We need a folding, battery-powered crop-spraying drone for regional plant-protection services. They buy by tender and send small crews out when pests or blight flare up. It has to carry 20 litres (20 kg), stay up nine minutes with a full tank, and put out at least 4 litres a minute, with a droplet size the pilot can change in flight. It should hold its height over the crop, notice trees ahead and give the pilot a forward view at dusk. Crews fly off a 2.4 m square mat. Folded, it must fit within 1.7 m long, 0.65 m wide and 0.65 m high, so that two ride side by side in a van. Two people lift it, so no more than 30 kg with the battery in and the tank empty.

It works in heat up to 40 °C, gets splashed with water-based mixes and is hosed down every evening. It must stand on a 10 degree farm track with its arms open, folded or half folded. Changing the battery and refilling must need no tools. The motors must not start unless every arm is locked. These buyers repair in their own depots for years, so a damaged arm has to come off with ordinary keys, without cutting or soldering a lead.

Think 500 a year, mid-priced: we lose tenders on price, but also on spares and downtime. We have machining, sheet metal, welding, printing and a paint line in house or nearby. We also have regular suppliers for castings, forgings, plastics of most kinds, rubber, composites, springs, extrusions, wiring and circuit boards. Sketch me a layout and tell me plainly where it falls short.

# The design

**Rotors, battery and the van**

I start from the weight. I budget 26.9 kg with the battery in, so with 20 kg of liquid it takes off at 46.9 kg, or 460 N. For control in gusts I want about twice that in thrust. Four rotors of 260 N give 1,040 N, 2.3 times the weight.

Rotor area decides the nine minutes. On a 2.4 m mat with 200 mm between tips, six rotors can have about 690 mm propellers, 2.2 m² in all. Hovering then takes about 6.6 kW, at 65% overall efficiency. Four propellers of 926 mm have 2.7 m² and need 6.0 kW. A 14-cell, 22 Ah pack holds 51.8 × 22 = 1,140 Wh. Using 80% of it gives 9.1 minutes with four rotors and 8.3 with six, so four it is. The price is that a quadcopter can't fly home on three motors. If one fails, the pair that still balances gives 520 N against 460 N with a full tank, too little to steer by. The machine will fall, so crews must keep everybody well clear of its path. Whether the services can work under that rule must still be asked.

Four rotors could grow to 1.1 m on that mat, but longer arms and blades would add about 200 mm at each end of the folded machine. It would pass 1.9 m, and the van allows 1.7. So I keep 926 mm, with the hubs in a square of 1,130 mm.

Each motor drives its propeller directly. Hovering takes 1.5 kW at about 3,000 rpm, under 5 N·m, which is the motor's rating. Full thrust draws about 5.1 kW at 4,500 rpm. With a tenth lost in motor and controller, that is 9.7 N·m at the shaft, against a peak of 10. As the pack's voltage sags, all four then draw some 420 A; the pack gives 440 A for 30 s, so full thrust is for seconds only. For the heat, the underside of each motor's bell is milled as a fan that draws air up through the windings.

**Arms that fold past each other**

Arms that fold downward don't fit: the front hub lies 496 mm from its pivot, and the pivot is 452 mm above the ground. So the arms swing flat along the body, the front pair rearward and the rear pair forward. At one height they would have to lie side by side. The inner arm's open latch would then lie beside the outer arm's motor clamp, so each side would grow by about 80 mm, to about 705 mm in all. I put the front tubes at 452 mm and the rear ones at 367 mm. The tubes then pass with 45 mm between them, and the folded width is about 545 mm. The front arm of a side has to fold first.

Full thrust bends the rear hinge with 260 N × 0.572 m = 149 N·m. The hinge fork's two cheeks take this as a couple 34 mm apart, 4.4 kN each. Between the lower ear and cheek the 10 mm pivot, tapped M6 there, sees up to 4.4 kN × 9 mm / 85 mm³ = 466 MPa, so it is stainless 420 hardened to 48 HRC, in PTFE-lined bushes. That steel yields at about 1,300 MPa, but fatigue at the thread's notch has still to be worked out. The carbon tube, 40 × 37 mm, sees 76 MPa where it leaves its root. The rear fork itself sees an estimated 180 MPa, to be tested. 6061 yields at 240, and a margin of 1.3 is thin for flight, so the rear forks are 7075-T7351, which costs more. That yields at about 390, a margin of 2.2, and, unlike the harder T6, resists stress corrosion round the pressed bushes. The front forks, in 6061, take 129 N·m; their stress is yet to be calculated.

A screwed collar over the joint would be cheaper, but grit gets into its thread and a crew can leave it half done. I use a lever and link that pull the root against the fork's faces and pass dead centre. They stay connected while the arm folds. The link has an M5 x 0.8 thread at one end and M5 x 0.5 at the other, so a sixth of a turn sets the latch by 0.05 mm. A sprung red catch holds the lever, and a magnet in its nose works a switch on the tube. An arm therefore reads as locked only with lever and catch both home.

Motor leads run inside the tubes and round a 40 mm roller on each pivot. The rear arms' 8 mm spray hoses bend round the same roller at a radius of 24 mm, three diameters.

**Frame, tank and spray**

Two folded 5052 girders, 2.5 mm thick, run along the body. Three cross members from one extrusion join them, and two of these take the fork bolts directly. The tank's head stands on the girders and its belly hangs between their flanges, with 7 mm a side. Liquid lies near the rotors' centre, so the trim changes little as it empties. The battery drops in behind the tank.

For the droplets, pressure nozzles tie drop size to flow, and changing it means changing tips. I use a spinning disc under each rear rotor, where speed sets the drop size. Each has its own 3 L/min pump. The liquid passes through the motor's housing, which cools the motor, and falls into a well in the disc, so the hose never turns.

The landing gear is two bent 25 mm tubes, arched between their feet so that the machine stands on four points. The rear feet lie 298 mm behind centre, because folding only the front arms moves two motors a long way back.

**Making 500 a year**

Girders, metal brackets and plates are laser-cut, which needs no tooling. Front forks and arm roots are milled from 6061, rear forks from 7075-T7351. One root, latch and handle serve all four arms, turned over at every second corner, which also keeps the depot's shelf short. Motor mounts, clamp caps and controller covers come to 2,000 a year each, enough for die-casting; they are drafted to draw straight up and down. Blades, plastic covers and canopy are injection moulded. The canopy tool is the hardest to justify at 500. The tank is rotationally moulded HDPE, since its mould costs far less than a blow mould. Its inserts scatter more in return, so the pump plate has one round hole and two slots.

The motors' wound stators and magnet rings, speed controllers, pumps, radars, camera, satellite receiver and battery are bought. We make the motors' bases, bells and shafts.

**Building and repairing it**

Frame and forks come first, then legs, battery bay, tail, electronics and nose. The arms arrive complete but for their propellers and hang on their pivots. Tank, canopy, propellers and battery follow. The heavy-current board sits under a gasketed cover at the tail, the control electronics under another inside the nose. Motor plugs are 13 mm across and pass every grommet, so an arm comes off with keys alone. The latch can stay on its fork once its two pivot screws are out. Some of the arm's leads run along the girder beside the tank, though, and its signal lead ends in the nose, so the tank, both covers and the canopy must come off too. That is a slow job for buyers who count downtime, so the leads need sealed plugs beside the hinge, which aren't drawn yet.

**Against the brief**

- 20 litres: I estimate 20.6 in the tank; to be measured.
- Nine minutes: 9.1 on paper in mild air if the mass budget holds, but about 8.8 at 40 °C, where the air is thinner. At 29.3 kg empty it would be about 8.5 even in mild air. I count it as missed until it is flown. Heat and weight together give 8.2, so the pack must grow to 25 Ah: 8.2 × 25 / 22 = 9.3, if its extra kilogram is saved elsewhere. That is close enough to need flying in the heat.
- 4 L/min: two pumps of 3 L/min; to be tested through valves and hoses.
- Droplet size in flight: met only in part. At 2 L/min a disc flings off 0.033 kg/s at a radius of 33 mm, and the motor's 0.03 N·m holds that at about 7,900 rpm. The full 16,000 is there only up to 1 L/min, so fine drops mean slow spraying. At 4 L/min and 16,000 rpm the liquid alone takes 0.061 N·m a disc, so with air drag and some reserve the disc motors must give 0.08, and will weigh more. Which motor gives that, and how far its housing and stalk must grow, is still to be worked out.
- Height, obstacles and view: two radars and a camera with lamps are fitted; to be tested.
- Mat: met, 2.06 m square.
- Folded size: met, about 1.52 × 0.55 × 0.58 m with the blades laid along the arms.
- 30 kg: 26.9 is a budget, and a first sum of the pieces comes nearer 29.3. That leaves little room; to be weighed. The larger pack would make it 30.3, so at least a kilogram must come out elsewhere.
- 10 degree slope: I estimate 14 degrees at worst, with only the front arms folded; to be tested.
- 40 °C and hosing: to be tested. The motors are open to the air, so their windings must be potted and their bearings sealed; the parts list asks for neither so far.
- No tools for battery and refilling: met, with two levers and a screw cap.
- Arm lock: not met yet. The switches are there, but each reaches only its own arm's speed controller. The controllers must report them by CAN, and the flight controller must keep all four motors off until every arm is locked; the interlock is then to be tested.
- Arm repair with keys: met, but slow.
- Price: not costed; every part must be priced at 500 a year before release.

Two weak spots remain. At full speed a blade pulls with about 5.3 kN. I estimate 53 MPa at its eye, where moist glass-filled nylon endures 35 to 40, so blades need a spin test and a life limit. They must be laid up in carbon fibre and epoxy instead, with the root sized afresh, and will cost more. And the discs hang 61 mm above the ground, so tall stubble will touch them, and crews must land on the mat. If the buyers, not yet asked, can't promise that, the legs must grow.

Not yet in the model that follows:

- holding up release: blades, pack, weight, disc motors, arm interlock and motor sealing
- able to follow: plugs at the hinges

design.py (build123d, millimetres) builds the pieces and their assembly, and ends with product, the parts list, where each made piece names the folder of its shop programs. Its other words: bodies: what moves as one, the first standing still; joins: how the copies of a body hold; joints: a tree, each at 0 in the pose drawn; stops: copies that meet at the end of a range; loops: pins that close a linkage; springs: their two ends; cables: drawn only; order: each copy with the way it comes from, and how far; show: about six seconds of the product at work; carries: the load of its use; yearly: how many are made in a year; spec: the ratings, loads, sizes and flows of such a product; drives: what moves each axis; tools: tool points with their payload; balances: it walks, flies, swims or balances. Part 1 of 4:

FILE: design.py
"""20 litre folding spray quadcopter. Nose toward -y; left and right are as seen from the nose."""
import functools
import math
from dataclasses import dataclass

from build123d import *


# Skeleton
PIVOT_X = 176
FRONT_PIVOT_Y, FRONT_Z, FRONT_SWEEP, FRONT_REACH = -257, 452, 37, 496
REAR_PIVOT_Y, REAR_Z, REAR_SWEEP, REAR_REACH = 145, 367, 46, 572
TUBE_D, TUBE_BORE, TUBE_OFFSET = 40, 37, 12  # the tube's axis lies beside the fold pivot
PROP_D, BLADE_PIVOT, BLADE_FOLD, BLADE_STOWED = 926, 35, (-89, 97), 85  # a blade folds either way as far as the hub's block

# Frame
GIRDER_X, GIRDER_T, GIRDER_FLANGE, GIRDER_SLOPE = 134, 2.5, 15, 12
GIRDER_TOP, GIRDER_BOTTOM = (-190, 476), (-235, 388)  # (y, z) on each sloping flange
TOP_FLANGE, BOTTOM_FLANGE = (5, 370), (35, 360)  # from and to, along the slope
WEB_X = GIRDER_X - GIRDER_T
MEMBER_W, MEMBER_H = 30, 42
MEMBERS = [(-213, FRONT_Z), (210, REAR_Z), (361, 330)]
PORTS, PORT_DEPTH = [(y, z) for y in (-8.5, 8.5) for z in (-14, 14)], 16
TIE_X, TIE_SLEEVE, LEVER_X, POST_X = 104, 6, 118, 70
CABLE_HOLE, CABLE_CLIPS = 25, [(70, 332), (-50, 362)]
CLIPS = [(5, FRONT_Z, -1), (-110, REAR_Z, 1)]  # y, z of the stowed tube, and the way to the screws
CLIP_SCREWS, CLIP_JAW = (42, 60), 6.5
SHEET_T, TRAY_T, PLATE_T, PUMP_PLATE_T, CLINCH_M3, CLINCH_M4 = 2, 5, 4, 6, 4.2, 5.4

# Hinge and latch, in the arm's frame: origin on the pivot, x along the arm, y toward the latch
FORK_HALF, FORK_GAP, FORK_BASE, PIVOT_D = 21, 13, 6, 10
FORK_BACK = GIRDER_X - PIVOT_X
FORK_TAIL = FORK_BACK + 16  # the solid end that takes the arm's moment to the cross member
FORK_BRIDGE, BRIDGE_START = FORK_BACK + 24, 28  # in the rear fork that end runs on past the anchor pin, and ties the cheeks together
LINK_SLOT, LINK_SLOT_START, LINK_SLOT_STEPS = 13, 20, [(63, FORK_TAIL - 4), (43, FORK_BACK + FORK_BASE)]  # in the bridge; end and floor for the link, then for its eye
FORK_SCREWS = [(v, z) for v in (-16, 18) for z in (-17, 17)]
ROOT_HALF, ROOT_GAP, ROOT_W, ROOT_FACE, ROOT_BLOCK = 30, 22.1, 50, 18, 41
SLEEVE_D, SLEEVE_END, ROOT_BORE, TUBE_START, TUBE_SCREW = 46, 79, 34, 22, 33
ANCHOR, HANDLE_PIVOT, CROSS_PIN = (4, 44.5), (29, 46), (79, 46)  # shut, the link lies 1 past the handle's pivot
ANCHOR_D, HANDLE_SHOULDER, CROSS_PIN_D, PIN_PLAY = 5, 6, 10, 0.04
HANDLE_HALF, HANDLE_SLOT, HANDLE_END, LUG_GAP, LUG_TOP = 11.8, 8.4, 127, 12, 19.7
BUSH_D, BUSH_FLANGE, BUSH_L, EAR_BUSH_L, ANCHOR_BUSH, BUSH_PRESS, LEAD_IN = 12, 1, 12, 7, (7, 17.9), 0.04, 0.5
ROLLER, ROLLER_ROOM = (40, 25.6), 20.5  # on the pivot; folded, the hose lies round it at three diameters
JAW_LEAD_IN, SEAT_LEAD_IN, MOUTH_CHAMFER = 1, 1, 1.5
SLOT_FLARE, FLARE_SPAN = 43, (20, 74)  # a 60 degree vee from this y leads the link into its slot
CATCH_PINS, CATCH_GUIDE_Y, CATCH_TRAVEL = (101, 123), 3, 6
CATCH_RAMP, CATCH_TOP, KEEPER_GAP, KEEPER_L = ((141, -8.5), (146, 3.5)), 4.5, 0.8, 5.5
SPRING_D, SPRING_WIRE, SPRING_SEAT, SPRING_Y, SPRING_FITTED = 5, 0.5, 87, -4.5, 15
SLEEVE_FLATS, SLEEVE_THREAD, CLIP_GROOVE = 12, 13, (-2 * FORK_HALF - 0.85, -2 * FORK_HALF - 0.1)  # groove for DIN 6799 4
LINK_HEX, LINK_SPAN, LINK_RELIEF, LINK_THREAD, LINK_PITCH = 8, (15, 79), (65, 67), 13, 0.5
RING_X, RING_L = 147, 26
RING_PIN, RING_PIN_Z, SWITCH_SEAT = 3, 5, 6
OVER_CENTRE = 0.05  # degrees that the hinge is strained while the latch passes its dead centre
MAGNET_AT, MAGNET_D = (142.3, 1), 3  # in the catch's nose

# Pod: origin on the rotor's axis at the height of the tube, x along the arm
MOUNT_START, DECK_END, MOUNT_END, TUBE_END = -172, -60, 42, -96
MOUNT_HALF, MOUNT_RIM, DECK_Z, PLATFORM_Z = 26, -22, 24, 8
SADDLES, LOCATOR_X, LOCATOR_TOP = (-135, -103), -125, -20.2
CLAMP_SCREWS = [(x, y) for x in (-155, -112) for y in (-29.5, 29.5)]
ESC_SCREWS = [(x, y) for x in (-163, -81) for y in (-17, 17)]
BASE_SCREWS = [(x, y) for x in (-19, 19) for y in (-14, 14)]
POD_SCREWS = [(x, y) for x in (-31, 31) for y in (-12, 12)]
HUB_SCREWS = [(x, y) for x in (-9, 9) for y in (-9, 9)]
SIDE_SCREWS, SIDE_SCREW_Z, MOUNT_DRAFT = (-160, -118), 10, 1.2
DECK_WINDOW, PHASE_HOLE_X, LEAD_HOLE, HOSE_HOLE_X = (-92, -76, -11, 11), -44, 16, -30
FINS, FIN_PITCH, FIRST_FIN = 11, 5.5, -135
POD_D, POD_TOP, POD_BOTTOM, POD_VENTS = 110, 16, -48, [(-8, -39), (-8, 39)]
SHAFT_D, BEARING_D, BEARING_W, BEARING_Z = 12, 28, 8, (8, 38)  # 6001
BASE_FLANGE, BASE_SPIGOT, SHAFT_THREAD, SHAFT_PRESS, RING_PRESS = 15, 32, 13, 0.03, 0.08
WAVE_FITTED, WAVE_FREE = 1, 1.3  # of the wave washers
BELL_D, RING_D, BELL_UNDER, BELL_TOP = 114, 104, 48, 57
BELL_VENTS = [(x, y) for x in (-30, 30) for y in (-30, 30)]
RING_SEAT, RING_TOP, RING_PIN_D, BELL_PIN_Z, RIM_BORE = 101, 46.5, 2, 44.3, 110
FAN_VANES, FAN_ROOF, FAN_PASSAGE = 12, 49.5, [(17, -3.3, 3.2), (54.3, -8.3, 3.2), (54.3, 8.3, 3.2), (17, 3.3, 3.2)]
HUB_W, HUB_BLOCK, HUB_SEAT, HUB_PLATE_T, BLADE_T, BLADE_WASHER_T = 30, 29, 62, 4, 15, 1
HUB_TOP = HUB_SEAT + WAVE_FITTED + BLADE_T + BLADE_WASHER_T
HUB_PILOT, HUB_SCREW_SEAT = (16, BELL_TOP + 2.5), BELL_TOP + 11.5
BLADE_EYE = 40  # at 4500 rpm a blade pulls with 5.3 kN: 53 MPa at the eye's bore, 47 in the neck (21 hovering)
GATE_FLAT = 19.5  # behind the eye
BLADE_SKIN, SLIT_W, SLIT_DRAFT, SLIT_LOOP = 4.8, 1.8, 0.6, 14  # slits core the root from below
SLITS, LOOP_LEGS = [(15, 13.5, 74), (2, 12, 98), (-4.5, 11.5, 96), (-17.5, 26, 68)], [(8.5, 94), (-11, 86)]  # (ahead, from, to) and (ahead, to)
BLADE_BUSH, BLADE_PIN_D, PIN_SPIGOT, PIN_HEAD, PIN_THREAD = 16, 12, 9, (15, BELL_TOP + 1.5), 12
# distance from the bolt, leading edge ahead, leading edge up, chord, pitch angle, thickness
BLADE_ROWS = [(4, 17, 0, 34, 0, 13.5), (15, 18, 0, 37, 0, 13.5), (34, 21, 2.5, 55, 11, 11.5), (60, 26, 6.5, 71, 20, 8), (90, 28, 7.5, 72, 20, 6), (130, 28, 6.5, 69, 17, 5), (235, 25, 2.5, 56, 12.5, 4),
              (340, 19, -4, 44, 10, 3.3), (385, 13, -8, 38, 9, 3), (410, 6, -11, 31, 8.5, 2.6), (PROP_D / 2 - BLADE_PIVOT, -4, -13, 22, 8, 2)]

# Spray heads, in the pod's frame
STALK_X, STALK_BOLT_Z, HEAD_TOP, HEAD_SHOULDER, HEAD_BOTTOM = -6, -78, -232, -246, -296
HEAD_D, HEAD_SCREW_Z, FEED_Z, FEED_R, DISC_D, DISC_Z = 46, -242, -255, 17.3, 66, -306
BRACKET_T, STALK_SEAT, STALK_WALL, FEED_D, FEED_SEAT, DISC_RIM, HEAD_MOTOR_SCREWS = 4.4, 17, 2.6, 3.3, 22.3, 4.5, [(0, -9.5), (0, 9.5)]
WELL_R, WEIR, WEIR_Z = 21, 0.7, 5.4
DRAIN_D, DRAIN_R, DRAIN_TOP = 5, 16.2, -248  # opens into the motor's room from its floor to above the motor

# Nose
WALL = 2.5
RIM = [(0, -420, 461), (42, -420, 461), (62, -407, 483), (129, -358, 457), (138, -338, 457), (138, -308, 457)]
CANOPY_BACK, CANOPY_STEP, FLOOR_Z, TRAY_Z = -234, 480, 418, 423
TRAY_TOP = TRAY_Z + TRAY_T
SHELL_END = [(RIM[-1][1] - 0.3, FLOOR_Z), (RIM[-1][1] - 1, RIM[-1][2])]
SHORT_POSTS = [(s * x, y) for x, y in ((54, -379), (108, -331)) for s in (-1, 1)]
TALL_POSTS = [(-85, -252), (85, -252)]
SHORT_POST, TALL_POST = 50, 75
NOSE_HOLE, NOSE_HOLE_AT = 16, (30, -351)  # for the leads and plugs of radars and camera
RADAR_BRACKET_SCREWS, HEIGHT_RADAR_SCREWS = [(-17.5, -372), (17.5, -372)], [(-34, -270), (34, -270)]
GNSS_X, GNSS_Y, GNSS_Z = 116, -260, 532
ROD_X, ROD_Y, ROD_L = 116, -314, 155
RADAR_Y, RADAR_SCREWS = -405, [(x, z) for x in (-31, 31) for z in (383, 426)]
YOKE_Z, YOKE_SCREWS, TILT_Y, TILT_Z = 369, [(0, -388), (0, -376)], -383, 350
LAMP_X = 33
TRAY_EARS, EAR_SCREWS = (-304, -282, 45), [(-293, 442), (-293, 462)]  # from, to and height; (y, z) in the leg doublers
BAY_HALF, BAY_SPAN, BAY_H, BAY_CORNER, BAY_LAND = 68, (-362, -241), 40, 6, 4  # the sealed room on the tray
BAY_SCREWS = [(s * 76, y) for s in (-1, 1) for y in (-356, -302, -246)]
ENTRY_Y, ENTRY_HALF, ENTRY_H, ENTRY_LEADS_Z = -274, 15, 25, 447  # a split seal on each side
CONTROLLER_AT, RECEIVERS_AT = (-28, -329), (41, -323)
SIGNAL_BOARD, SIGNAL_BOARD_Y = (130, 60), -273
SIGNAL_HOLES = [(x, y) for x in (-60, 60) for y in (-25, 25)]
PLUG_ROW, END_PLUG, ARM_PLUGS, SENSOR_PLUG, NOSE_PLUG, RECEIVER_PLUG = 22, 28, (44, 27), 12, 25, 41  # on the signal board
STANDOFF, BOARD_CORNER = 10, 3

# Tank
TANK_WALL, TANK_FRONT, TANK_BACK, TANK_HALF, TANK_WAIST, TANK_FLOOR = 3, -191, 191, 140, 112, 236
TANK_BEADS, BEAD = (-50, 50, 130), (9, 4, 290, 385)  # y of the beads in each side; half width, depth, from and to
SCOOP_HALF, SCOOP_BACK, SCOOP_DEPTH = 45, -12, 4
LEDGE_Z = FRONT_Z + MEMBER_H / 2
FILLER_Y, FILLER_D, FILLER_SEAT, FILLER_TOP = 80, 116, 530, 557.5
NECK_PITCH, NECK_THREAD, NECK_WALL, CAP_DEPTH, CAP_RELIEF = 3, 19, 6, 20, 5
FOAM_T, RUBBER_T, SQUEEZED = 3, 2.5, 2  # of the gaskets
STRAINER_RIM = (53.3, 1.5)  # radius and thickness
VENT_D, VENT_PITCH, VENT_STEM, CAP_CROWN = 16, 1.5, 9, 9.5  # M16 x 1.5
VENT_TAPPED = CAP_CROWN - 3  # above this the cap is counterbored for the plain part of the stem
VENT_CROWN, VENT_HOLES = (9.5, 12), [(x, y) for x in (-2.3, 2.3) for y in (-2.3, 2.3)]
OUTLET_Y, OUTLET_D, OUTLET_END = -100, 50, 210
SPOUT_D, SPOUT_PITCH = 13.16, 1.337  # G1/4
LUG_W, LUG_Z = 26, 420
GAUGE_Y, GAUGE_HOLE, GAUGE_BOSS, GAUGE_TOP = 0, 18, 8, 502  # the probe stands up from the floor
PLATE_SCREWS, PLATE_HOLE, PLATE_SLOT = [(0, y) for y in (-30, 50, 120)], 4.5, 8
PUMP_X, PUMP_Y, PUMP_Z, METER_Y = 42, 30, 202, 145
PUMP_FEET, METER_FEET = [(x, y) for x in (-27, 27) for y in (-12, 12)], [(-32, -12), (32, -12)]
PUMP_TOP, PORT_D, METER_PORT, VALVE_L = TANK_FLOOR - PUMP_PLATE_T, 14, (38, -16), 34  # push-in ports for 8 mm hose

# Battery bay and tail
BATTERY, POST_L, MEMBER_TOP = (173, 116, 237), 40, MEMBERS[1][1] + MEMBER_H / 2
BATTERY_Z = MEMBER_TOP + POST_L - BATTERY[2]
BAY_FRONT, BAY_BACK, TAIL_Y = MEMBERS[1][0] + MEMBER_W / 2, MEMBERS[2][0] - MEMBER_W / 2, MEMBERS[2][0] + MEMBER_W / 2
GUIDE, GUIDE_X, GUIDE_SPAN, GUIDE_SCREWS, GUIDE_MITRE = (12, 12), 93, (215, 378), (235, 300), 60
TAIL_Z, TAIL_COVER, TAIL_RIM, TAIL_CORNER = 316, (196, 150, 62), (8, 12), 19
TAIL_SCREWS = [(x, z) for x in (-93, 93) for z in (-45, 45)] + [(0, -70), (0, 70)]
POWER_BOARD, POWER_BOARD_T, POWER_BOARD_Z = (96, 96), 2.4, -10
POWER_HOLES = [(x, z) for x in (-43, 43) for z in (-43, 43)]
MOTOR_PLUG_X, MOTOR_PLUG_Y, POLE_PITCH, MOTOR_PLUG_H = 39, (22, -12), 15, 26  # on the power board
SMALL_PLUG_X, SMALL_PLUG_Y, STUD_X, STUD_Y, STUD_H, LINK_PLUG, DATA_PLUG = (0, 13.5, 27), -41, (10, 24), 11, 16, (-11, -3), (11, -3)
TAIL_GROMMETS, SOCKET_Z, SOCKET_SCREWS = [(-68, -40), (68, -40)], 51, (-41, 41)
SOCKET_HALF, SOCKET_COLLAR, SOCKET_FLOAT, SOCKET_SHOULDER = 48, (33, 6), 1, 4
SOCKET_PAD = (-SOCKET_HALF, SOCKET_HALF, -13, 13, 3)

# Landing gear
LEG_D, LEG_WALL, LEG_BEND, LEG_X, CROSSBAR_D, CROSSBAR_Z = 25, 1.5, 50, 136.5, 18, 110
SOCKETS = [(-282, 385), (165, 302)]  # y, and z of the cup's top
SOCKET_L, SOCKET_BORE, SOCKET_BOLT, SOCKET_HOLES = 38, LEG_D + 0.25, -21, [(y, z) for y in (-9.5, 9.5) for z in (14, 33)]
FRONT_FOOT, SKID_ARCH, REAR_FOOT = (200, -310), [(182, -175, 105), (180, 45, 105)], (182, 298)  # (x, y) where the feet touch; the rear ones stay behind the weight while the front arms are folded
SOCKET_HALF_W, SOCKET_RIB = 18.5, 15  # the tab is a channel, with a third rib between its screws
TEE_BOLT, TEE_SEAT, TEE_BORE = 30, 16, LEG_D + 0.2

SUB, KEEP = Mode.SUBTRACT, Mode.INTERSECT


def sin(degrees):
    return math.sin(math.radians(degrees))


def cos(degrees):
    return math.cos(math.radians(degrees))


def tan(degrees):
    return math.tan(math.radians(degrees))


def swung(point, angle):
    """A point of the plane, turned about the origin."""
    return point[0] * cos(angle) - point[1] * sin(angle), point[0] * sin(angle) + point[1] * cos(angle)


def facing(at, way):
    """The place at a point, with z along a way."""
    return Location(Plane(at, z_dir=way))


# Features. Each adds to, or cuts from, the piece that is being built.
def slab(x0, x1, y0, y1, z0, z1, mode=Mode.ADD):
    with Locations(((x0 + x1) / 2, (y0 + y1) / 2, (z0 + z1) / 2)):
        Box(abs(x1 - x0), abs(y1 - y0), abs(z1 - z0), mode=mode)


def rod(d, a, b, mode=Mode.ADD, to=None):
    """A cylinder from a to b; a cone, if it ends in another diameter."""
    a, b = Vector(a), Vector(b)
    with Locations(facing((a + b) / 2, b - a)):
        if to is None:
            Cylinder(d / 2, (b - a).length, mode=mode)
        else:
            Cone(d / 2, to / 2, (b - a).length, mode=mode)


def pegs(d, places, z0, z1, mode=Mode.ADD, to=None):
    """Upright cylinders or cones, of diameter d at z0."""
    with Locations(*(facing((x, y, (z0 + z1) / 2), (0, 0, z1 - z0)) for x, y in places)):
        if to is None:
            Cylinder(d / 2, abs(z1 - z0), mode=mode)
        else:
            Cone(d / 2, to / 2, abs(z1 - z0), mode=mode)


def eased_bore(d, place, half):
    """An upright bore through a piece, with a lead-in at each face."""
    pegs(d, [place], -half, half, SUB)
    for way in (-1, 1):
        pegs(d + 2 * LEAD_IN, [place], way * half, way * (half - LEAD_IN), SUB, d)


def socket_m8(at, way):
    """The keyed, sealed socket of a bought unit."""
    at, way = Vector(at), Vector(way)
    rod(8, at, at + way * 6)
    rod(5.5, at + way * 2, at + way * 6, SUB)


def outline(points, plane=Plane.XY):
    """A polygon; a third number rounds that corner."""
    with BuildSketch() as sketch:
        corners = [Vector(*p[:2]) for p in points]
        if sum(a.cross(b).Z for a, b in zip(corners, corners[1:] + corners[:1])) < 0:
            corners.reverse()
        Polygon(*corners, align=None)
        for x, y, radius in (p for p in points if len(p) > 2):
            fillet(sketch.vertices().sort_by_distance((x, y, 0))[0], radius)
    return plane * sketch.sketch.face()


def rounded(x0, x1, y0, y1, radius, plane=Plane.XY):
    face = Face.make_rect(x1 - x0, y1 - y0)
    return plane * Pos((x0 + x1) / 2, (y0 + y1) / 2) * (face.fillet_2d(radius, face.vertices()) if radius else face)


def mirrored(half):
    """The whole of an outline, from its half on the +x side."""
    return [*half, *((-p[0], *p[1:]) for p in reversed(half) if p[0])]


def prism(points, z0, z1, mode=Mode.ADD, plane=Plane.XY):
    extrude(outline(points, plane.offset(z0)), z1 - z0, dir=plane.z_dir, mode=mode)


def tub(x0, x1, y0, y1, radius, z0, z1, draft, mode=Mode.ADD, plane=Plane.XY, at=((0, 0),)):
    """A rounded block that has these sizes at z0, and narrows by its draft toward z1; a copy at each place."""
    lean = abs(z1 - z0) * tan(draft)
    block = loft([rounded(x0, x1, y0, y1, radius, plane.offset(z0)), rounded(x0 + lean, x1 - lean, y0 + lean, y1 - lean, radius and max(radius - lean, 0.3), plane.offset(z1))], ruled=True, mode=Mode.PRIVATE)
    with Locations(*at):
        add(block, mode=mode)


def round_about(count):
    return [Rot(0, 0, 360 * k / count) for k in range(count)]


def turned(profile, mode=Mode.ADD, at=(0, 0)):
    """A profile of (radius, z), revolved about an upright axis."""
    revolve(outline(profile, Plane((*at, 0), x_dir=(1, 0, 0), z_dir=(0, -1, 0))), Axis((*at, 0), (0, 0, 1)), mode=mode)


def tapped_end(d, core, z, depth):
    """A blind tapped hole up the axis; the drill goes 3 further, and its point stays."""
    turned([(0, z), (d / 2, z), (d / 2, z + depth), (core / 2, z + depth), (core / 2, z + depth + 3), (0, z + depth + 3 + 0.3 * core)], SUB)


def flange(root, along, out, up, length, leg, t):
    """A square bend of radius t with its leg, on the sheet's edge that starts at root (on the outer face); out leaves the edge, up is the way it bends."""
    plane = Plane(root, x_dir=out, z_dir=Vector(out).cross(Vector(up)))
    with BuildSketch() as section:
        with Locations((0, 2 * t)):
            Circle(2 * t)
            Circle(t, mode=SUB)
        Rectangle(2 * t, 2 * t, align=Align.MIN, mode=KEEP)
        with Locations((t, 2 * t)):
            Rectangle(t, leg - 2 * t, align=Align.MIN)
    extrude(plane * section.sketch.face(), length, dir=along)


def chiselled(facets, inside, wall=0.0, both=True):
    """The convex solid round a point that planes bound, each through three points; both: mirrored in x too. With wall, the room within."""
    with BuildPart() as body:
        with Locations(inside):
            Box(900, 900, 900)
        for corners in facets:
            for side in (1, -1) if both else (1,):
                a, b, c = (Vector(side * x, y, z) for x, y, z in corners)
                normal = (b - a).cross(c - a).normalized()
                if side < 0 and abs(normal.X) < 1e-9:
                    continue
                normal *= math.copysign(1, normal.dot(a - Vector(inside)))
                split(bisect_by=Plane(a - normal * wall, z_dir=normal), keep=Keep.BOTTOM)
    return body.part.solid()


def across(a, b):
    """The facet that runs along x through two (y, z)."""
    return (0, *a), (1, *a), (0, *b)


def lengthwise(a, b):
    """The facet that runs along y through two (x, z)."""
    return (a[0], 0, a[1]), (a[0], 1, a[1]), (b[0], 0, b[1])


def leaning(a, b, angle, way):
    """The facet through an edge that runs anticlockwise round the body, leaning inward as it rises (way 1) or falls (-1)."""
    inward = Vector(a[1] - b[1], b[0] - a[0]).normalized()
    return a, b, tuple(Vector(a) + inward * tan(angle) + Vector(0, 0, way))


# ---------------------------------------------------------------- frame and landing gear
SLOPE = Vector(0, cos(GIRDER_SLOPE), -sin(GIRDER_SLOPE))
SLOPE_UP = Vector(0, sin(GIRDER_SLOPE), cos(GIRDER_SLOPE))


def on_slope(start, along, up=0.0):
    point = Vector(0, *start) + SLOPE * along + SLOPE_UP * up
    return point.Y, point.Z


def girder_web():
    """Outline in (y, z), without the flanges."""
    bend = 2 * GIRDER_T
    return [(-305, 388, 4), (-305, 478, 4), on_slope(GIRDER_TOP, -33, -bend), on_slope(GIRDER_TOP, 380, -bend), (232, 392, 20), (378, 354, 4), (378, 305, 4), on_slope(GIRDER_BOTTOM, 422, bend), on_slope(GIRDER_BOTTOM, 24, bend)]


def fork_screw_places():
    return [(y + way * v, z + dz) for y, z, way in ((FRONT_PIVOT_Y, FRONT_Z, -1), (REAR_PIVOT_Y, REAR_Z, 1)) for v, dz in FORK_SCREWS]


def socket_screw_places(sockets=SOCKETS):
    return [(y + dy, z + dz) for y, z in sockets for dy, dz in SOCKET_HOLES]


def clip_screw_places():
    return [(y, z + way * dz) for y, z, way in CLIPS for dz in CLIP_SCREWS]


def girder_nut_places():
    return socket_screw_places(SOCKETS[1:]) + clip_screw_places()


def girder_holes():
    """(diameter, y, z)"""
    return [*((5.5, y + dy, z + dz) for y, z in MEMBERS for dy, dz in PORTS), *((4.5, *p) for p in fork_screw_places() + socket_screw_places(SOCKETS[:1]) + EAR_SCREWS), *((CLINCH_M4, *p) for p in girder_nut_places()),
            (CABLE_HOLE, FRONT_PIVOT_Y, FRONT_Z), (CABLE_HOLE, REAR_PIVOT_Y, REAR_Z)]


def make_girder(side):
    with BuildPart() as girder:
        prism(girder_web(), side * WEB_X, side * GIRDER_X, plane=Plane.YZ)
        for start, (a, b), way in ((GIRDER_TOP, TOP_FLANGE, 1), (GIRDER_BOTTOM, BOTTOM_FLANGE, -1)):
            flange((side * GIRDER_X, *on_slope(start, a, -way * 2 * GIRDER_T)), SLOPE, SLOPE_UP * way, (-side, 0, 0), b - a, GIRDER_FLANGE, GIRDER_T)
        with BuildSketch(Plane.YZ):
            for d in {d for d, _, _ in girder_holes()}:
                with Locations(*((y, z) for size, y, z in girder_holes() if size == d)):
                    Circle(d / 2)
        extrude(amount=side * GIRDER_X, mode=SUB)
    return girder.part


def make_left_girder():
    return make_girder(-1)


def make_right_girder():
    return make_girder(1)


def make_leg_doubler():
    """Inside the girder; it takes the front leg's side load up to the fork, and carries the tray's ear."""
    with BuildPart() as doubler:
        prism([(-302, 391, 4), (-262, 391, 4), (-230, 426, 4), (-230, 476, 4), (-302, 476, 4)], 0, PLATE_T, plane=Plane.YZ)
        for d, places in ((4, socket_screw_places(SOCKETS[:1]) + EAR_SCREWS), (4.5, fork_screw_places()[:4]), (CABLE_HOLE + 8, [(FRONT_PIVOT_Y, FRONT_Z)])):
            for y, z in places:
                rod(d, (0, y, z), (PLATE_T, y, z), SUB)
    return doubler.part


def member_section():
    """Outline and hollow of the extrusion, in (y, z)."""
    hollow = mirrored([(4.2, -16, 1), (4.2, -9.7, 1), (13, -9.7, 1), (13, 9.7, 1), (4.2, 9.7, 1), (4.2, 16, 1)])
    return rounded(-MEMBER_W / 2, MEMBER_W / 2, -MEMBER_H / 2, MEMBER_H / 2, 1.5), outline(hollow)


def make_cross_member():
    with BuildPart() as member:
        outer, hollow = member_section()
        extrude(Plane.YZ * outer, WEB_X, both=True)
        extrude(Plane.YZ * hollow, WEB_X, both=True, mode=SUB)
        for y, z in PORTS:
            rod(4.2, (-WEB_X, y, z), (WEB_X, y, z), SUB)
        for side in (-1, 1):
            for y, z in PORTS:
                rod(5, (side * WEB_X, y, z), (side * (WEB_X - PORT_DEPTH), y, z), SUB)
            rod(TIE_SLEEVE, (side * TIE_X, -MEMBER_W, 0), (side * TIE_X, MEMBER_W, 0), SUB)
            pegs(5, [(side * LEVER_X, 0), (side * POST_X, 0)], 15, MEMBER_H, SUB)
    return member.part


CLIP_X = PIVOT_X + TUBE_OFFSET - GIRDER_X


def make_stowage_clip():
    """Origin on the girder's face at the tube's height; x outward, the screws toward +y, z along the tube."""
    half, grip, jaw = 14, TUBE_D / 2 + 0.2, TUBE_D / 2 + 0.2 + CLIP_JAW
    with BuildPart() as clip:
        for way in (-1, 1):
            extrude(outline([(0, 25), (9, 22), (CLIP_X - 19, -13), (CLIP_X - 3, 22.5), (4.5, 36), (4.5, CLIP_SCREWS[1] + 8), (0, CLIP_SCREWS[1] + 8)]), half, dir=(0, 0, way), taper=0.6)
            rod(2 * jaw, (CLIP_X, 0, 0), (CLIP_X, 0, way * half), to=2 * jaw - 0.4)
            rod(2 * grip, (CLIP_X, 0, 0), (CLIP_X, 0, way * half), SUB, 2 * grip + 0.4)
            loft([outline([(CLIP_X, -17.5 - gap), (CLIP_X + 12, -17.5 - gap), (CLIP_X + 30, -27 - gap), (CLIP_X + 30, 27 + gap), (CLIP_X + 12, 17.5 + gap), (CLIP_X, 17.5 + gap)], Plane.XY.offset(z)) for z, gap in ((0, 0), (way * half, 0.2))], ruled=True, mode=SUB)
            extrude(outline([(4.4, 31.6), (4.4, 28), (11.5, 25.5), (CLIP_X - 27, 4.8), (CLIP_X - 24, 13), (CLIP_X - 16.5, 22)], Plane.XY.offset(way * half)), half - 1.5, dir=(0, 0, -way), taper=0.8, mode=SUB)
        for y in CLIP_SCREWS:
            rod(4.5, (-1, y, 0), (6, y, 0), SUB)
    return clip.part


def make_leg_socket():
    """Origin on the leg's axis at the cup's top; the tab lies on the girder."""
    tab, half = GIRDER_X - LEG_X, SOCKET_HALF_W
    with BuildPart() as socket:
        turned([(0, 1), (16, 0, 2), (16, -SOCKET_L, 1), (0, -SOCKET_L)])
        for way in (-1, 1):
            tub(-half, half, -2.6, 41, 2, 0, way * tab, 3, plane=Plane.YZ)
            rod(11, (way * 13, 0, SOCKET_BOLT), (way * 17, 0, SOCKET_BOLT), to=10.4)
        tub(0.4 - half, half - 0.4, -2.4, 2.6, 1, 0, SOCKET_RIB + 1.5, 2, plane=Plane.YZ)
        for y, root, tip in ((0, 2.6, 2), (2.2 - half, 1.7, 1.2), (half - 2.2, 1.7, 1.2)):
            loft([outline([(y - w, -1), (y + w, -1), (y + w, z), (y - w, z)], Plane.YZ.offset(x)) for x, w, z in ((tab + 4, root, 39), (SOCKET_RIB + 1, tip, 17))], ruled=True)
        pegs(SOCKET_BORE, [(0, 0)], -3, -SOCKET_L, SUB)
        rod(4.5, (-18, 0, SOCKET_BOLT), (18, 0, SOCKET_BOLT), SUB)
        for y, z in SOCKET_HOLES:
            rod(4.5, (tab, y, z), (-tab, y, z), SUB)
    return socket.part


def bend_of(a, b, c, radius):
    """Start, middle and end of the bend at corner b, and its centre."""
    u, v = (a - b).normalized(), (c - b).normalized()
    half, inward = u.get_angle(v) / 2, (u + v).normalized()
    centre = b + inward * (radius / sin(half))
    return b + u * (radius / tan(half)), centre - inward * radius, b + v * (radius / tan(half)), centre


def foot_corner(a, low, c):
    """Where the straights from a and c meet, if low is the lowest point of the bend between them."""
    normal = (a - low).cross(c - low).normalized()
    centre = low + (Vector(0, 0, 1) - normal * normal.Z).normalized() * LEG_BEND
    u, v = ((centre - end).rotate(Axis((0, 0, 0), normal), way * math.degrees(math.asin(LEG_BEND / (centre - end).length))) for end, way in ((a, 1), (c, -1)))
    return a + u * ((c - a).cross(v).dot(normal) / u.cross(v).dot(normal))


def hoop_corners(side):
    """The centre line's corners, from the front socket to the rear one; both feet touch the floor."""
    (front_y, front_z), (rear_y, rear_z) = SOCKETS
    corners = [Vector(side * x, y, z) for x, y, z in [(LEG_X, front_y, front_z - 3), (LEG_X, front_y, front_z - 58), (*FRONT_FOOT, LEG_D / 2), *SKID_ARCH, (*REAR_FOOT, LEG_D / 2), (LEG_X, rear_y, rear_z - 62), (LEG_X, rear_y, rear_z - 3)]]
    for k in (2, 5):
        corners[k] = foot_corner(*corners[k - 1:k + 2])
    return corners


def bent_tube(corners, radius, d, wall):
    with BuildLine() as path:
        here = corners[0]
        for trio in zip(corners, corners[1:], corners[2:]):
            start, middle, end, _ = bend_of(*trio, radius)
            Line(here, start)
            ThreePointArc(start, middle, end)
            here = end
        Line(here, corners[-1])
    with BuildSketch(Plane(corners[0], z_dir=corners[1] - corners[0])) as ring:
        Circle(d / 2)
        Circle(d / 2 - wall, mode=SUB)
    sweep(ring.sketch, path.wire())


def tee_plane(side):
    """On the rear leg: x toward the other leg, z through the tee's bolts."""
    foot, knee = hoop_corners(side)[5:7]
    up = (knee - foot).normalized()
    normal = Vector(1, 0, 0).cross(up).normalized()
    return Plane(foot + up * ((CROSSBAR_Z - foot.Z) / up.Z), x_dir=up.cross(normal) * -side, z_dir=normal)


def hoop_holes(side):
    """(point on the centre line, direction)"""
    return [*((Vector(side * LEG_X, y, z + SOCKET_BOLT), Vector(1, 0, 0)) for y, z in SOCKETS), (tee_plane(side).origin, tee_plane(side).z_dir)]


def make_hoop(side):
    with BuildPart() as hoop:
        bent_tube(hoop_corners(side), LEG_BEND, LEG_D, LEG_WALL)
        for at, way in hoop_holes(side):
            rod(4.5, at - way * 15, at + way * 15, SUB)
    return hoop.part


def make_left_hoop():
    return make_hoop(-1)


def make_right_hoop():
    return make_hoop(1)


def crossbar_corners():
    left, right = tee_plane(-1), tee_plane(1)
    return [plane.from_local_coords((x, 0, 0)) for plane, x in ((left, 14), (left, 62), (right, 62), (right, 14))]


def crossbar_holes():
    return [(tee_plane(side).from_local_coords((TEE_BOLT, 0, 0)), tee_plane(side).z_dir) for side in (-1, 1)]


def make_crossbar():
    with BuildPart() as bar:
        bent_tube(crossbar_corners(), LEG_BEND, CROSSBAR_D, LEG_WALL)
        for at, way in crossbar_holes():
            rod(4.5, at - way * 12, at + way * 12, SUB)
    return bar.part


def make_tee_half():
    """The leg runs along y, the crossbar along +x."""
    with BuildPart() as tee:
        rod(LEG_D + 6, (0, -20, 0), (0, 20, 0))
        rod(CROSSBAR_D + 6, (0, 0, 0), (44, 0, 0))
        pegs(11, [(0, 0)], 12, TEE_SEAT, to=10.5)
        pegs(10, [(TEE_BOLT, 0)], 9, TEE_SEAT - 3, to=9.5)
        tub(-18, 43, -19, 19, 0, 0.5, 20, 1.5, KEEP)
        rod(TEE_BORE, (0, -21, 0), (0, 21, 0), SUB)
        rod(CROSSBAR_D, (0, 0, 0), (45, 0, 0), SUB)
        pegs(4.5, [(0, 0), (TEE_BOLT, 0)], 0, 20, SUB)
    return tee.part


# ---------------------------------------------------------------- hinge and latch
def fork_bolts(sweep):
    """(v, z) of the screws into the cross member."""
    middle = FRONT_PIVOT_Y - MEMBERS[0][0] if sweep == FRONT_SWEEP else MEMBERS[1][0] - REAR_PIVOT_Y
    return [(middle + v, z) for v, z in PORTS]


def fork_outline(sweep):
    face, anchor = FORK_BACK + FORK_BASE, swung(ANCHOR, sweep)
    low, high = min(-22, fork_bolts(sweep)[0][0] - 7), max(anchor[1] + 10, fork_bolts(sweep)[-1][0] + 7)
    if sweep == FRONT_SWEEP:
        start, end = [(FORK_TAIL, low), (FORK_TAIL, -20, 6.5)], [(*swung((13, 48), sweep), 5), (face, high)]
    else:
        start, end = [(face, low)], [(FORK_TAIL, anchor[1] + 9, 6.5), (FORK_TAIL, high)]
    return [(FORK_BACK, low), *start, (15, -12, 14), swung((ROOT_FACE, 14), sweep), swung((ROOT_FACE, 38), sweep), *end, (FORK_BACK, high)]


def fork_floor(sweep):
    """Of the gap between the cheeks, as far as the solid end."""
    return rounded(*((-24, 66) if sweep == FRONT_SWEEP else (-42, BRIDGE_START)), -FORK_GAP, FORK_GAP, 10.5, Plane.YZ.offset(FORK_BACK + FORK_BASE))


def fork_solid_top(sweep):
    """How far the solid end stands out between the cheeks."""
    return FORK_TAIL if sweep == FRONT_SWEEP else FORK_BRIDGE


def link_reliefs():
    """In the rear fork's solid end: where the link swings past as the latch opens, and where its eye turns."""
    return [rounded(LINK_SLOT_START, end, -LINK_SLOT / 2, LINK_SLOT / 2, 6.2, Plane.YZ.offset(floor)) for end, floor in LINK_SLOT_STEPS]


def make_fork(sweep):
    """Origin on the pivot; x outward from the girder, y toward the latch."""
    face, top, anchor = FORK_BACK + FORK_BASE, fork_solid_top(sweep), swung(ANCHOR, sweep)
    with BuildPart() as fork:
        prism(fork_outline(sweep), -FORK_HALF, FORK_HALF)
        slab(top, 40, -40, 90, -FORK_GAP, FORK_GAP, SUB)
        extrude(fork_floor(sweep), top - face, dir=(1, 0, 0), mode=SUB)
        if sweep == REAR_SWEEP:
            for floor in link_reliefs():
                extrude(floor, top - floor.center().X, dir=(1, 0, 0), mode=SUB)
        eased_bore(BUSH_D, (0, 0), FORK_HALF)
        eased_bore(ANCHOR_BUSH[0], anchor, FORK_HALF)
        rod(CABLE_HOLE, (FORK_BACK, 0, 0), (face, 0, 0), SUB)
        for v, z in FORK_SCREWS:
            rod(4, (FORK_BACK, v, z), (FORK_BACK + 11, v, z), SUB)
            rod(3.3, (FORK_BACK, v, z), (FORK_BACK + 13, v, z), SUB)
        for v, z in fork_bolts(sweep):
            rod(5.5, (FORK_BACK, v, z), (FORK_TAIL, v, z), SUB)
            rod(5.5, (FORK_TAIL - 2.85, v, z), (FORK_TAIL, v, z), SUB, 11.2)
    return fork.part


def make_front_fork():
    return make_fork(FRONT_SWEEP)


def make_rear_fork():
    return make_fork(REAR_SWEEP)


def make_cable_roller():
    """It turns on the inner ends of the fork's bushes, and keeps leads and hose to their bend as the arm folds."""
    r, half, bore = ROLLER[0] / 2, ROLLER[1] / 2, BUSH_D / 2 + 0.12
    side = [(bore + 0.12, half - 0.4), (bore + 0.5, half), (bore + 2.3, half), (bore + 2.5, 1), (r - 2.2, 1), (r - 2, half), (r - 0.5, half), (r - 0.12, half - 0.5)]
    with BuildPart() as roller:
        turned([(bore, 0), *side, (r, 0), *((x, -z) for x, z in reversed(side))])
    return roller.part


ROOT_POCKETS = [[(9.5, -8.5, 1.6), (28, -8.5, 1.6), (9.5, 11.5, 1.6)], [(3, 31.5, 1.6), (28, 31.5, 1.6), (15, 13, 1.6)]]
ROOT_SIDES = (TUBE_OFFSET - ROOT_W / 2, TUBE_OFFSET + ROOT_W / 2)


def root_block():
    y0, y1 = ROOT_SIDES
    return [(-13, y0, 11), (ROOT_BLOCK, y0), (ROOT_BLOCK, y1), (-2, y1, 4), (-13, 14, 8)]


def root_lug():
    y = HANDLE_PIVOT[1]
    return [(ROOT_FACE, ROOT_SIDES[1]), (ROOT_BLOCK, ROOT_SIDES[1]), (ROOT_BLOCK, y + 7.5, 10), (ROOT_FACE, y + 7.5, 10)]


def make_arm_root():
    with BuildPart() as root:
        prism(root_block(), -ROOT_HALF, ROOT_HALF)
        slab(-14, ROOT_FACE, *ROOT_SIDES, -ROOT_GAP, ROOT_GAP, SUB)
        slab(ROOT_FACE, ROLLER_ROOM, ROOT_SIDES[0], TUBE_OFFSET, -FORK_GAP - 0.2, FORK_GAP + 0.2, SUB)
        prism([(-13, -ROOT_GAP - JAW_LEAD_IN), (JAW_LEAD_IN - 13, -ROOT_GAP), (JAW_LEAD_IN - 13, ROOT_GAP), (-13, ROOT_GAP + JAW_LEAD_IN)], -40, 40, SUB, Plane.XZ)
        for way in (-1, 1):
            prism(root_lug(), way * LUG_GAP, way * LUG_TOP)
            for pocket in ROOT_POCKETS:
                prism(pocket, way * (ROOT_HALF - 1.5), way * ROOT_HALF, SUB)
        rod(SLEEVE_D, (ROOT_BLOCK, TUBE_OFFSET, 0), (SLEEVE_END, TUBE_OFFSET, 0))
        rod(TUBE_D + 0.1, (TUBE_START, TUBE_OFFSET, 0), (SLEEVE_END, TUBE_OFFSET, 0), SUB)
        rod(ROOT_BORE, (ROOT_FACE, TUBE_OFFSET, 0), (TUBE_START, TUBE_OFFSET, 0), SUB)
        rod(TUBE_D + 0.1 + 2 * SEAT_LEAD_IN, (SLEEVE_END, TUBE_OFFSET, 0), (SLEEVE_END - SEAT_LEAD_IN, TUBE_OFFSET, 0), SUB, TUBE_D + 0.1)
        rod(ROOT_BORE + 2 * MOUTH_CHAMFER, (ROOT_FACE, TUBE_OFFSET, 0), (ROOT_FACE + MOUTH_CHAMFER, TUBE_OFFSET, 0), SUB, ROOT_BORE)
        eased_bore(BUSH_D, (0, 0), ROOT_HALF)
        for d, place in ((HANDLE_SHOULDER, HANDLE_PIVOT), (5, (TUBE_SCREW, TUBE_OFFSET))):
            pegs(d, [place], -ROOT_HALF, ROOT_HALF, SUB)
    return root.part


def make_pivot_sleeve():
    """From under its head; tapped M6 at the foot."""
    r, foot = (PIVOT_D - PIN_PLAY) / 2, -2 * ROOT_HALF - 0.1
    with BuildPart() as sleeve:
        turned([(0, 2.5), (7, 2.5), (7.5, 2), (7.5, 0), (r, 0), (r, foot + LEAD_IN), (r - LEAD_IN, foot), (0, foot)])
        tapped_end(6, 5, foot, SLEEVE_THREAD)
        for side in (-1, 1):
            slab(-8, 8, side * SLEEVE_FLATS / 2, side * 8, 0, 3, SUB)
    return sleeve.part


def make_anchor_pin():
    r, (low, high) = (ANCHOR_D - PIN_PLAY) / 2, CLIP_GROOVE
    with BuildPart() as pin:
        turned([(0, 1.5), (3.7, 1.5), (4, 1.2), (4, 0), (r, 0), (r, high), (2, high), (2, low), (r, low), (r, low - 1.3), (r - 0.4, low - 1.7), (0, low - 1.7)])
    return pin.part


def make_cross_pin():
    r, half = (CROSS_PIN_D - PIN_PLAY) / 2, 11.5
    with BuildPart() as pin:
        turned([(0, half), (r - 0.4, half), (r, half - 0.4), (r, 0.4 - half), (r - 0.4, -half), (0, -half)])
        rod(5, (-CROSS_PIN_D, 0, 0), (CROSS_PIN_D, 0, 0), SUB)
    return pin.part


LINK_L = math.dist(ANCHOR, CROSS_PIN)
LINK_ANGLE = math.degrees(math.atan2(CROSS_PIN[1] - ANCHOR[1], CROSS_PIN[0] - ANCHOR[0]))


def make_latch_link():
    """Along z from the anchor pin: tapped M5 for the eye bolt, M5 x 0.5 into the cross pin.
    The two pitches differ, so a sixth of a turn sets the latch by 0.05; shut, the handle's slot holds the hexagon."""
    (foot, top), (shoulder, relief) = LINK_SPAN, LINK_RELIEF
    with BuildPart() as link:
        with BuildSketch(Plane.XY.offset(foot)):
            RegularPolygon(LINK_HEX / 2, 6, major_radius=False)
        extrude(amount=shoulder - foot)
        turned([(0, shoulder), (2.1, shoulder), (2.1, relief), (2.5, relief), (2.5, top - 0.5), (2, top), (0, top)])
        tapped_end(5, 4.2, foot, LINK_THREAD)
    return link.part


def handle_outline():
    """Shut, its heel lies on the root's sleeve."""
    (x, y), heel = HANDLE_PIVOT, TUBE_OFFSET + SLEEVE_D / 2
    return [(x - 6.5, y - 6.5, 6), (x + 14, y - 6.5, 7), (x + 21, heel), (SLEEVE_END, heel), (HANDLE_END, y - 9, 2), (HANDLE_END, y + 8, 2), (CROSS_PIN[0] - 8, y + 9.5, 20), (x - 6.5, y + 6.5, 6)]


def handle_slots():
    """The floors of the slots for the eye bolt, the link, its swing and the catch."""
    x, y = HANDLE_PIVOT
    return [rounded(x0, x1, -HANDLE_SLOT / 2, HANDLE_SLOT / 2, 3.2, Plane.XZ.offset(deep - y)) for x0, x1, deep in ((x - 11, x + 19, 11.5), (x + 10, SPRING_SEAT - 2, 6), (CROSS_PIN[0], SPRING_SEAT + 8, -4), (SPRING_SEAT + 2, HANDLE_END + 5, 11.5))]

def make_latch_handle():
    y, top = HANDLE_PIVOT[1], SLOT_FLARE + 13
    with BuildPart() as handle:
        prism(handle_outline(), -HANDLE_HALF, HANDLE_HALF)
        for floor in handle_slots():
            extrude(floor, 25, dir=(0, 1, 0), mode=SUB)
        prism([(SLOT_FLARE, 0), (top, -13 * tan(30)), (top, 13 * tan(30))], *FLARE_SPAN, SUB, Plane.YZ)
        rod(26 * tan(30), (FLARE_SPAN[1], top, 0), (FLARE_SPAN[1], SLOT_FLARE + 1, 0), SUB, 2 * tan(30))
        rod(SPRING_D + 0.3, (SPRING_SEAT, y + SPRING_Y, 0), (SPRING_SEAT + 6, y + SPRING_Y, 0), SUB)
        for d, places in ((5, [HANDLE_PIVOT]), (CROSS_PIN_D, [CROSS_PIN]), (3, [(at, y + CATCH_GUIDE_Y) for at in CATCH_PINS])):
            pegs(d, places, -HANDLE_HALF, HANDLE_HALF, SUB)
    return handle.part


def make_safety_catch():
    """A bolt that slides on two pins; origin on the handle's centre line. The keeper's push on its steep ramp drives it back."""
    tail, step, knob = CATCH_PINS[0] - 3.7, SPRING_SEAT + SPRING_FITTED, HANDLE_END + CATCH_TRAVEL + 0.5
    (heel, low), (tip, high) = CATCH_RAMP
    with BuildPart() as catch:
        for way in (-1, 1):
            loft([outline([(tail + k, k - 1), (step + k, k - 1), (step + k, k + low), (heel - k, k + low), (tip - k, high), (tip - 1 - k, CATCH_TOP - k), (knob + 3, CATCH_TOP - k), (knob + 3, 7 - k), (tail + k, 7 - k)], Plane.XY.offset(z))
                  for z, k in ((0, 0), (way * 4, 0.05))], ruled=True)
            tub(knob, heel - 0.7, low - 0.5, 8, 1.5, 0, way * 9, 1)
        for way in (-1, 1):
            tub(knob + 1.8, heel - 2.5, low + 1.8, 5.8, 1, way * 9, way * 1.5, 1, SUB)
            tub(step + 2.3, knob - 1, low + 2.3, -1, 1, way * 4, way * 1.2, 1, SUB)
            tub(CATCH_PINS[0] + CATCH_TRAVEL + 4, CATCH_PINS[1] - 3.8, 1, 4.8, 1, way * 4, way * 1.2, 1, SUB)
        with BuildSketch():
            with Locations(*((at + CATCH_TRAVEL / 2 + 0.1, CATCH_GUIDE_Y) for at in CATCH_PINS)):
                SlotCenterToCenter(CATCH_TRAVEL, 3.2)
            with Locations(MAGNET_AT):
                Circle(MAGNET_D / 2 - 0.04)
        extrude(amount=5, both=True, mode=SUB)
        rod(3.4, (step + 0.5, SPRING_Y, 0), (step - 3, SPRING_Y, 0), to=3)
    return catch.part


def make_catch_spring():
    with BuildPart() as spring:
        pegs(SPRING_D, [(0, 0)], 0, SPRING_FITTED)
        pegs(SPRING_D - 2 * SPRING_WIRE, [(0, 0)], 0, SPRING_FITTED, SUB)
    return spring.part


KEEPER_Y = HANDLE_PIVOT[1] - TUBE_OFFSET + CATCH_TOP + KEEPER_GAP
SWITCH_Y = (26, 36)


def make_guard_ring(drilled=True):
    """Along z from its inboard end; the keeper stands toward +y, over the switch that senses the catch. One hole across the tube takes the locating pin and the switch's lead."""
    with BuildPart() as ring:
        pegs(TUBE_D + 6, [(0, 0)], 0, RING_L, to=TUBE_D + 5.3)
        loft([rounded(-w, w, 15, y, 2, Plane.XY.offset(z)) for z, w, y in ((0, 8, KEEPER_Y + 3.4), (RING_L - 2, 7.5, 24))], ruled=True)
        loft([rounded(k - 7.9, 7.9 - k, KEEPER_Y + k, KEEPER_Y + 3.3 - k, 0.6, Plane.XY.offset(z)) for z, k in ((0, 0), (0.7 - KEEPER_L, 0.06), (-KEEPER_L, 0.76))], ruled=True)
        tub(-5.3, 5.3, 17, SWITCH_Y[1] + 0.3, 0.6, 0, SWITCH_SEAT, 1, SUB)
        loft([rounded(-w, w, 17, y, 0.6, Plane.XY.offset(z)) for z, w, y in ((SWITCH_SEAT, 5.1, 34), (RING_L - 5, 4.8, 22.5))], ruled=True, mode=SUB)
        pegs(TUBE_D + 0.1, [(0, 0)], RING_L, 0, SUB, TUBE_D + 0.6)
        if drilled:
            rod(RING_PIN, (0, -TUBE_D, RING_PIN_Z), (0, 0, RING_PIN_Z), SUB)
    return ring.part


# ---------------------------------------------------------------- drive pod and propeller
CLAMP_EARS = [(x, y - math.copysign(2, y)) for x, y in CLAMP_SCREWS]


def side_screw_places():
    """On the mount's drafted walls; they close the threads for accessories."""
    y = MOUNT_HALF - (SIDE_SCREW_Z - MOUNT_RIM) * tan(MOUNT_DRAFT)
    return [Plane((x, side * y, SIDE_SCREW_Z), z_dir=(0, side * cos(MOUNT_DRAFT), sin(MOUNT_DRAFT))) for x in SIDE_SCREWS for side in (-1, 1)]


def make_motor_mount(side_holes=True):
    half, rim = MOUNT_HALF, MOUNT_RIM
    with BuildPart() as mount:
        tub(MOUNT_START, DECK_END, -half, half, 5, rim, DECK_Z, MOUNT_DRAFT)
        tub(DECK_END - 20, MOUNT_END, -half, half, 10, rim, PLATFORM_Z, MOUNT_DRAFT)
        tub(-5, 5, -7, 7, 4.5, rim, rim + 8, 2, at=CLAMP_EARS)
        tub(MOUNT_START + 3, DECK_END - 3, 3 - half, half - 3, 3, rim, DECK_Z - 3, 1.6, SUB)
        tub(DECK_END - 20, MOUNT_END - 3, 3 - half, half - 3, 7, rim, PLATFORM_Z - 4, 1.6, SUB)
        for x in SADDLES:
            tub(x - 2, x + 2, -23.6, 23.6, 0, DECK_Z - 2, 1, 2)
        tub(TUBE_END, TUBE_END + 2.6, -8, 8, 0, DECK_Z - 2, 17, 3)
        pegs(8, POD_SCREWS, PLATFORM_Z - 3, rim + 1, to=6.4)
        rod(TUBE_D, (MOUNT_START - 1, 0, 0), (TUBE_END, 0, 0), SUB)
        prism(mirrored([(TUBE_D / 2 + 0.9, rim), (TUBE_D / 2 - 0.02, 0.9)]), MOUNT_START - 1, MOUNT_START + 5, SUB, Plane.YZ)
        pegs(BASE_SPIGOT, [(0, 0)], 0, PLATFORM_Z, SUB)
        tub(*DECK_WINDOW, 4, DECK_Z - 3, DECK_Z, 2, SUB)
        pegs(LEAD_HOLE, [(PHASE_HOLE_X, 0)], PLATFORM_Z, PLATFORM_Z - 4, SUB, LEAD_HOLE + 0.2)
        pegs(4.5, BASE_SCREWS, 0, PLATFORM_Z, SUB)
        pegs(3.4, ESC_SCREWS, DECK_Z - 4, DECK_Z, SUB)
        pegs(4, CLAMP_SCREWS, rim, rim + 9, SUB)
        pegs(3, POD_SCREWS, rim, rim + 12, SUB)
        pegs(2.5, POD_SCREWS, rim, rim + 14, SUB)
        for wall in side_screw_places() * side_holes:
            rod(3, wall.origin + wall.z_dir, wall.origin - wall.z_dir * 4.5, SUB)
    return mount.part


CAP_Z = MOUNT_RIM - 4


def make_clamp_cap():
    with BuildPart() as cap:
        tub(MOUNT_START, DECK_END, -MOUNT_HALF, MOUNT_HALF, 5, CAP_Z + 3, CAP_Z, 3)
        tub(-8, 8, -7, 7, 2, CAP_Z + 3, CAP_Z, 3, at=CLAMP_EARS)
        tub(-1.5, 1.5, -33, 33, 0, CAP_Z + 1, CAP_Z - 6, 2.5, at=[(x + dx, 0) for x, _ in CLAMP_SCREWS[::2] for dx in (-5.7, 5.7)])
        for x in (MOUNT_START + 2.2, *SADDLES):
            tub(x - 2, x + 2, -19.8, 19.8, 0, CAP_Z + 2, -9, 2.5)
        for y in (-19, 19):
            tub(MOUNT_START + 3, DECK_END - 6, y - 1.6, y + 1.6, 0, CAP_Z + 2, -15, 3)
        pegs(11, [(LOCATOR_X, 0)], CAP_Z + 2, LOCATOR_TOP, to=10.4)
        rod(TUBE_D, (MOUNT_START - 1, 0, 0), (TUBE_END, 0, 0), SUB)
        pegs(4.4, CLAMP_SCREWS, CAP_Z + 3, CAP_Z, SUB, 4.8)
        pegs(5, [(LOCATOR_X, 0)], CAP_Z, LOCATOR_TOP, SUB)
    return cap.part


ESC_END, ESC_ROOF, ESC_SPAN = -72, DECK_Z + 12, (-158, -94)


def make_controller_cover():
    with BuildPart() as cover:
        tub(MOUNT_START, ESC_END, -23.5, 23.5, 5, DECK_Z, ESC_ROOF + 2, 2)
        tub(MOUNT_START + 1, -140, -20, 20, 4, ESC_ROOF + 1, 47, 12)
        tub(-1.4, 1.4, -21, 21, 0, ESC_ROOF + 1, 46, 3, at=[(FIRST_FIN + k * FIN_PITCH, 0) for k in range(FINS)])
        prism([(-138, 46.5), (-76, 41), (-76, 48), (-138, 48)], -24, 24, SUB, Plane.XZ)
        tub(MOUNT_START + 2, ESC_END - 2, -21.5, 21.5, 3, DECK_Z, ESC_ROOF, 3, SUB)
        tub(MOUNT_START + 3.5, -142.5, -12.5, 12.5, 3, ESC_ROOF, 45, 12, SUB)
        tub(-3.4, 3.4, -4.6, 4.6, 2.5, ESC_ROOF + 1, DECK_Z, 2.5, at=[(x, y + math.copysign(1.2, y)) for x, y in ESC_SCREWS])
        prism(mirrored([(5.4, DECK_Z), (5, DECK_Z + 6)]), MOUNT_START - 1, MOUNT_START + 3, SUB, Plane.YZ)
        pegs(3, ESC_SCREWS, DECK_Z, DECK_Z + 8, SUB)
        pegs(2.5, ESC_SCREWS, DECK_Z, DECK_Z + 10, SUB)
    return cover.part


def pod_body(wall=0.0):
    """From the round rim down to a narrow keel."""
    def section(z, x0, x1, half, radius):
        return rounded(x0 + wall, x1 - wall, wall - half, half - wall, radius - wall, Plane.XY.offset(z))
    r = POD_D / 2
    with BuildPart() as body:
        loft([section(POD_TOP + bool(wall), -r, r, r, r - 3), section(POD_TOP - 9, 0.4 - r, r - 0.4, r - 0.4, r - 3.4), section(POD_BOTTOM + 5 + wall / 2, -46, 52, 26, 16), section(POD_BOTTOM + wall, -42, 48, 21, 12)], ruled=True)
    return body.part.solid()


def pod_notch():
    """Where the motor mount passes through the cover."""
    with BuildPart() as notch:
        prism(mirrored([(MOUNT_HALF + 0.6, MOUNT_RIM - 1), (MOUNT_HALF + 1.6, POD_TOP)]), -POD_D, -34.9, plane=Plane.YZ)
    return notch.part.solid()


def make_pod_cover():
    with BuildPart() as cover:
        add(pod_body())
        add(pod_body(2), mode=SUB)
        pegs(7.6, POD_SCREWS, POD_BOTTOM + 1, MOUNT_RIM + 1, to=6.8)
        add(pod_notch(), mode=SUB)
        tub(-9, 9, -4.2, 4.2, 2, POD_BOTTOM, 0, 1, SUB, at=POD_VENTS)
        pegs(3.4, POD_SCREWS, MOUNT_RIM + 1, POD_BOTTOM, SUB, 3.9)
        for d, x in ((10, HOSE_HOLE_X), (LEAD_HOLE, STALK_X)):
            pegs(d, [(x, 0)], POD_BOTTOM, POD_BOTTOM + 2, SUB)
    return cover.part


def stator_base_profile():
    """The lower bearing is fixed and takes the thrust; the upper one floats on a wave washer."""
    (low, high), seat, slide = BEARING_Z, BEARING_D / 2 - 0.01, BEARING_D / 2 + 0.01  # 28 N7 and H7
    top, floor = high + BEARING_W, high - WAVE_FITTED
    return [(seat + 0.4, 5.5), (15.6, 5.5), (BASE_SPIGOT / 2 - 0.03, 5.9), (BASE_SPIGOT / 2 - 0.03, PLATFORM_Z), (30, PLATFORM_Z), (30, BASE_FLANGE), (20, BASE_FLANGE), (20, 21), (17.98, 21), (17.98, top - 0.5), (17.5, top),
            (slide + 0.4, top), (slide, top - 0.4), (slide, floor), (11.5, floor), (11.5, low + BEARING_W), (seat, low + BEARING_W), (seat, 5.9)]


def make_stator_base():
    with BuildPart() as base:
        turned(stator_base_profile())
        pegs(4, BASE_SCREWS, PLATFORM_Z, BASE_FLANGE, SUB)
    return base.part


RING_PIN_WAYS = [swung((1, 0), 90 * k) for k in range(4)]


def bell_profile():
    r = BELL_D / 2
    return [(SHAFT_D / 2, BELL_UNDER), (21, BELL_UNDER), (21, 45.5), (46.5, 45.5), (46.5, 42), (RIM_BORE / 2, 42), (RIM_BORE / 2, 41), (r - 0.7, 41), (r, 41.7), (r, 49.5), (r - 2, 51.5), (24, BELL_TOP), (SHAFT_D / 2, BELL_TOP)]


def fan_passages():
    return [turn * outline(FAN_PASSAGE) for turn in (Rot(0, 0, 180 / FAN_VANES) * place for place in round_about(FAN_VANES))]


def make_bell():
    """Its underside is a fan, which draws air up through the stator and throws it out under the rim.
    The vanes' ends stand inside the steel ring, so that heat tightens the fit; four pins pass through rim, ring and vanes."""
    spigot = (RING_SEAT + RING_PRESS) / 2
    with BuildPart() as bell:
        turned(bell_profile())
        turned([(spigot, 41), (RIM_BORE / 2, 41), (RIM_BORE / 2, RING_TOP), (spigot, RING_TOP)], SUB)
        for passage in fan_passages():
            extrude(passage, FAN_ROOF, dir=(0, 0, 1), mode=SUB)
        for x, y in RING_PIN_WAYS:
            rod(RING_PIN_D, (46 * x, 46 * y, BELL_PIN_Z), (BELL_D * x, BELL_D * y, BELL_PIN_Z), SUB)
        pegs(4, HUB_SCREWS, BELL_UNDER, BELL_TOP, SUB)
        pegs(3, BELL_VENTS, BELL_UNDER, BELL_TOP, SUB)
    return bell.part


SHAFT_FOOT = BEARING_Z[0] + 0.3
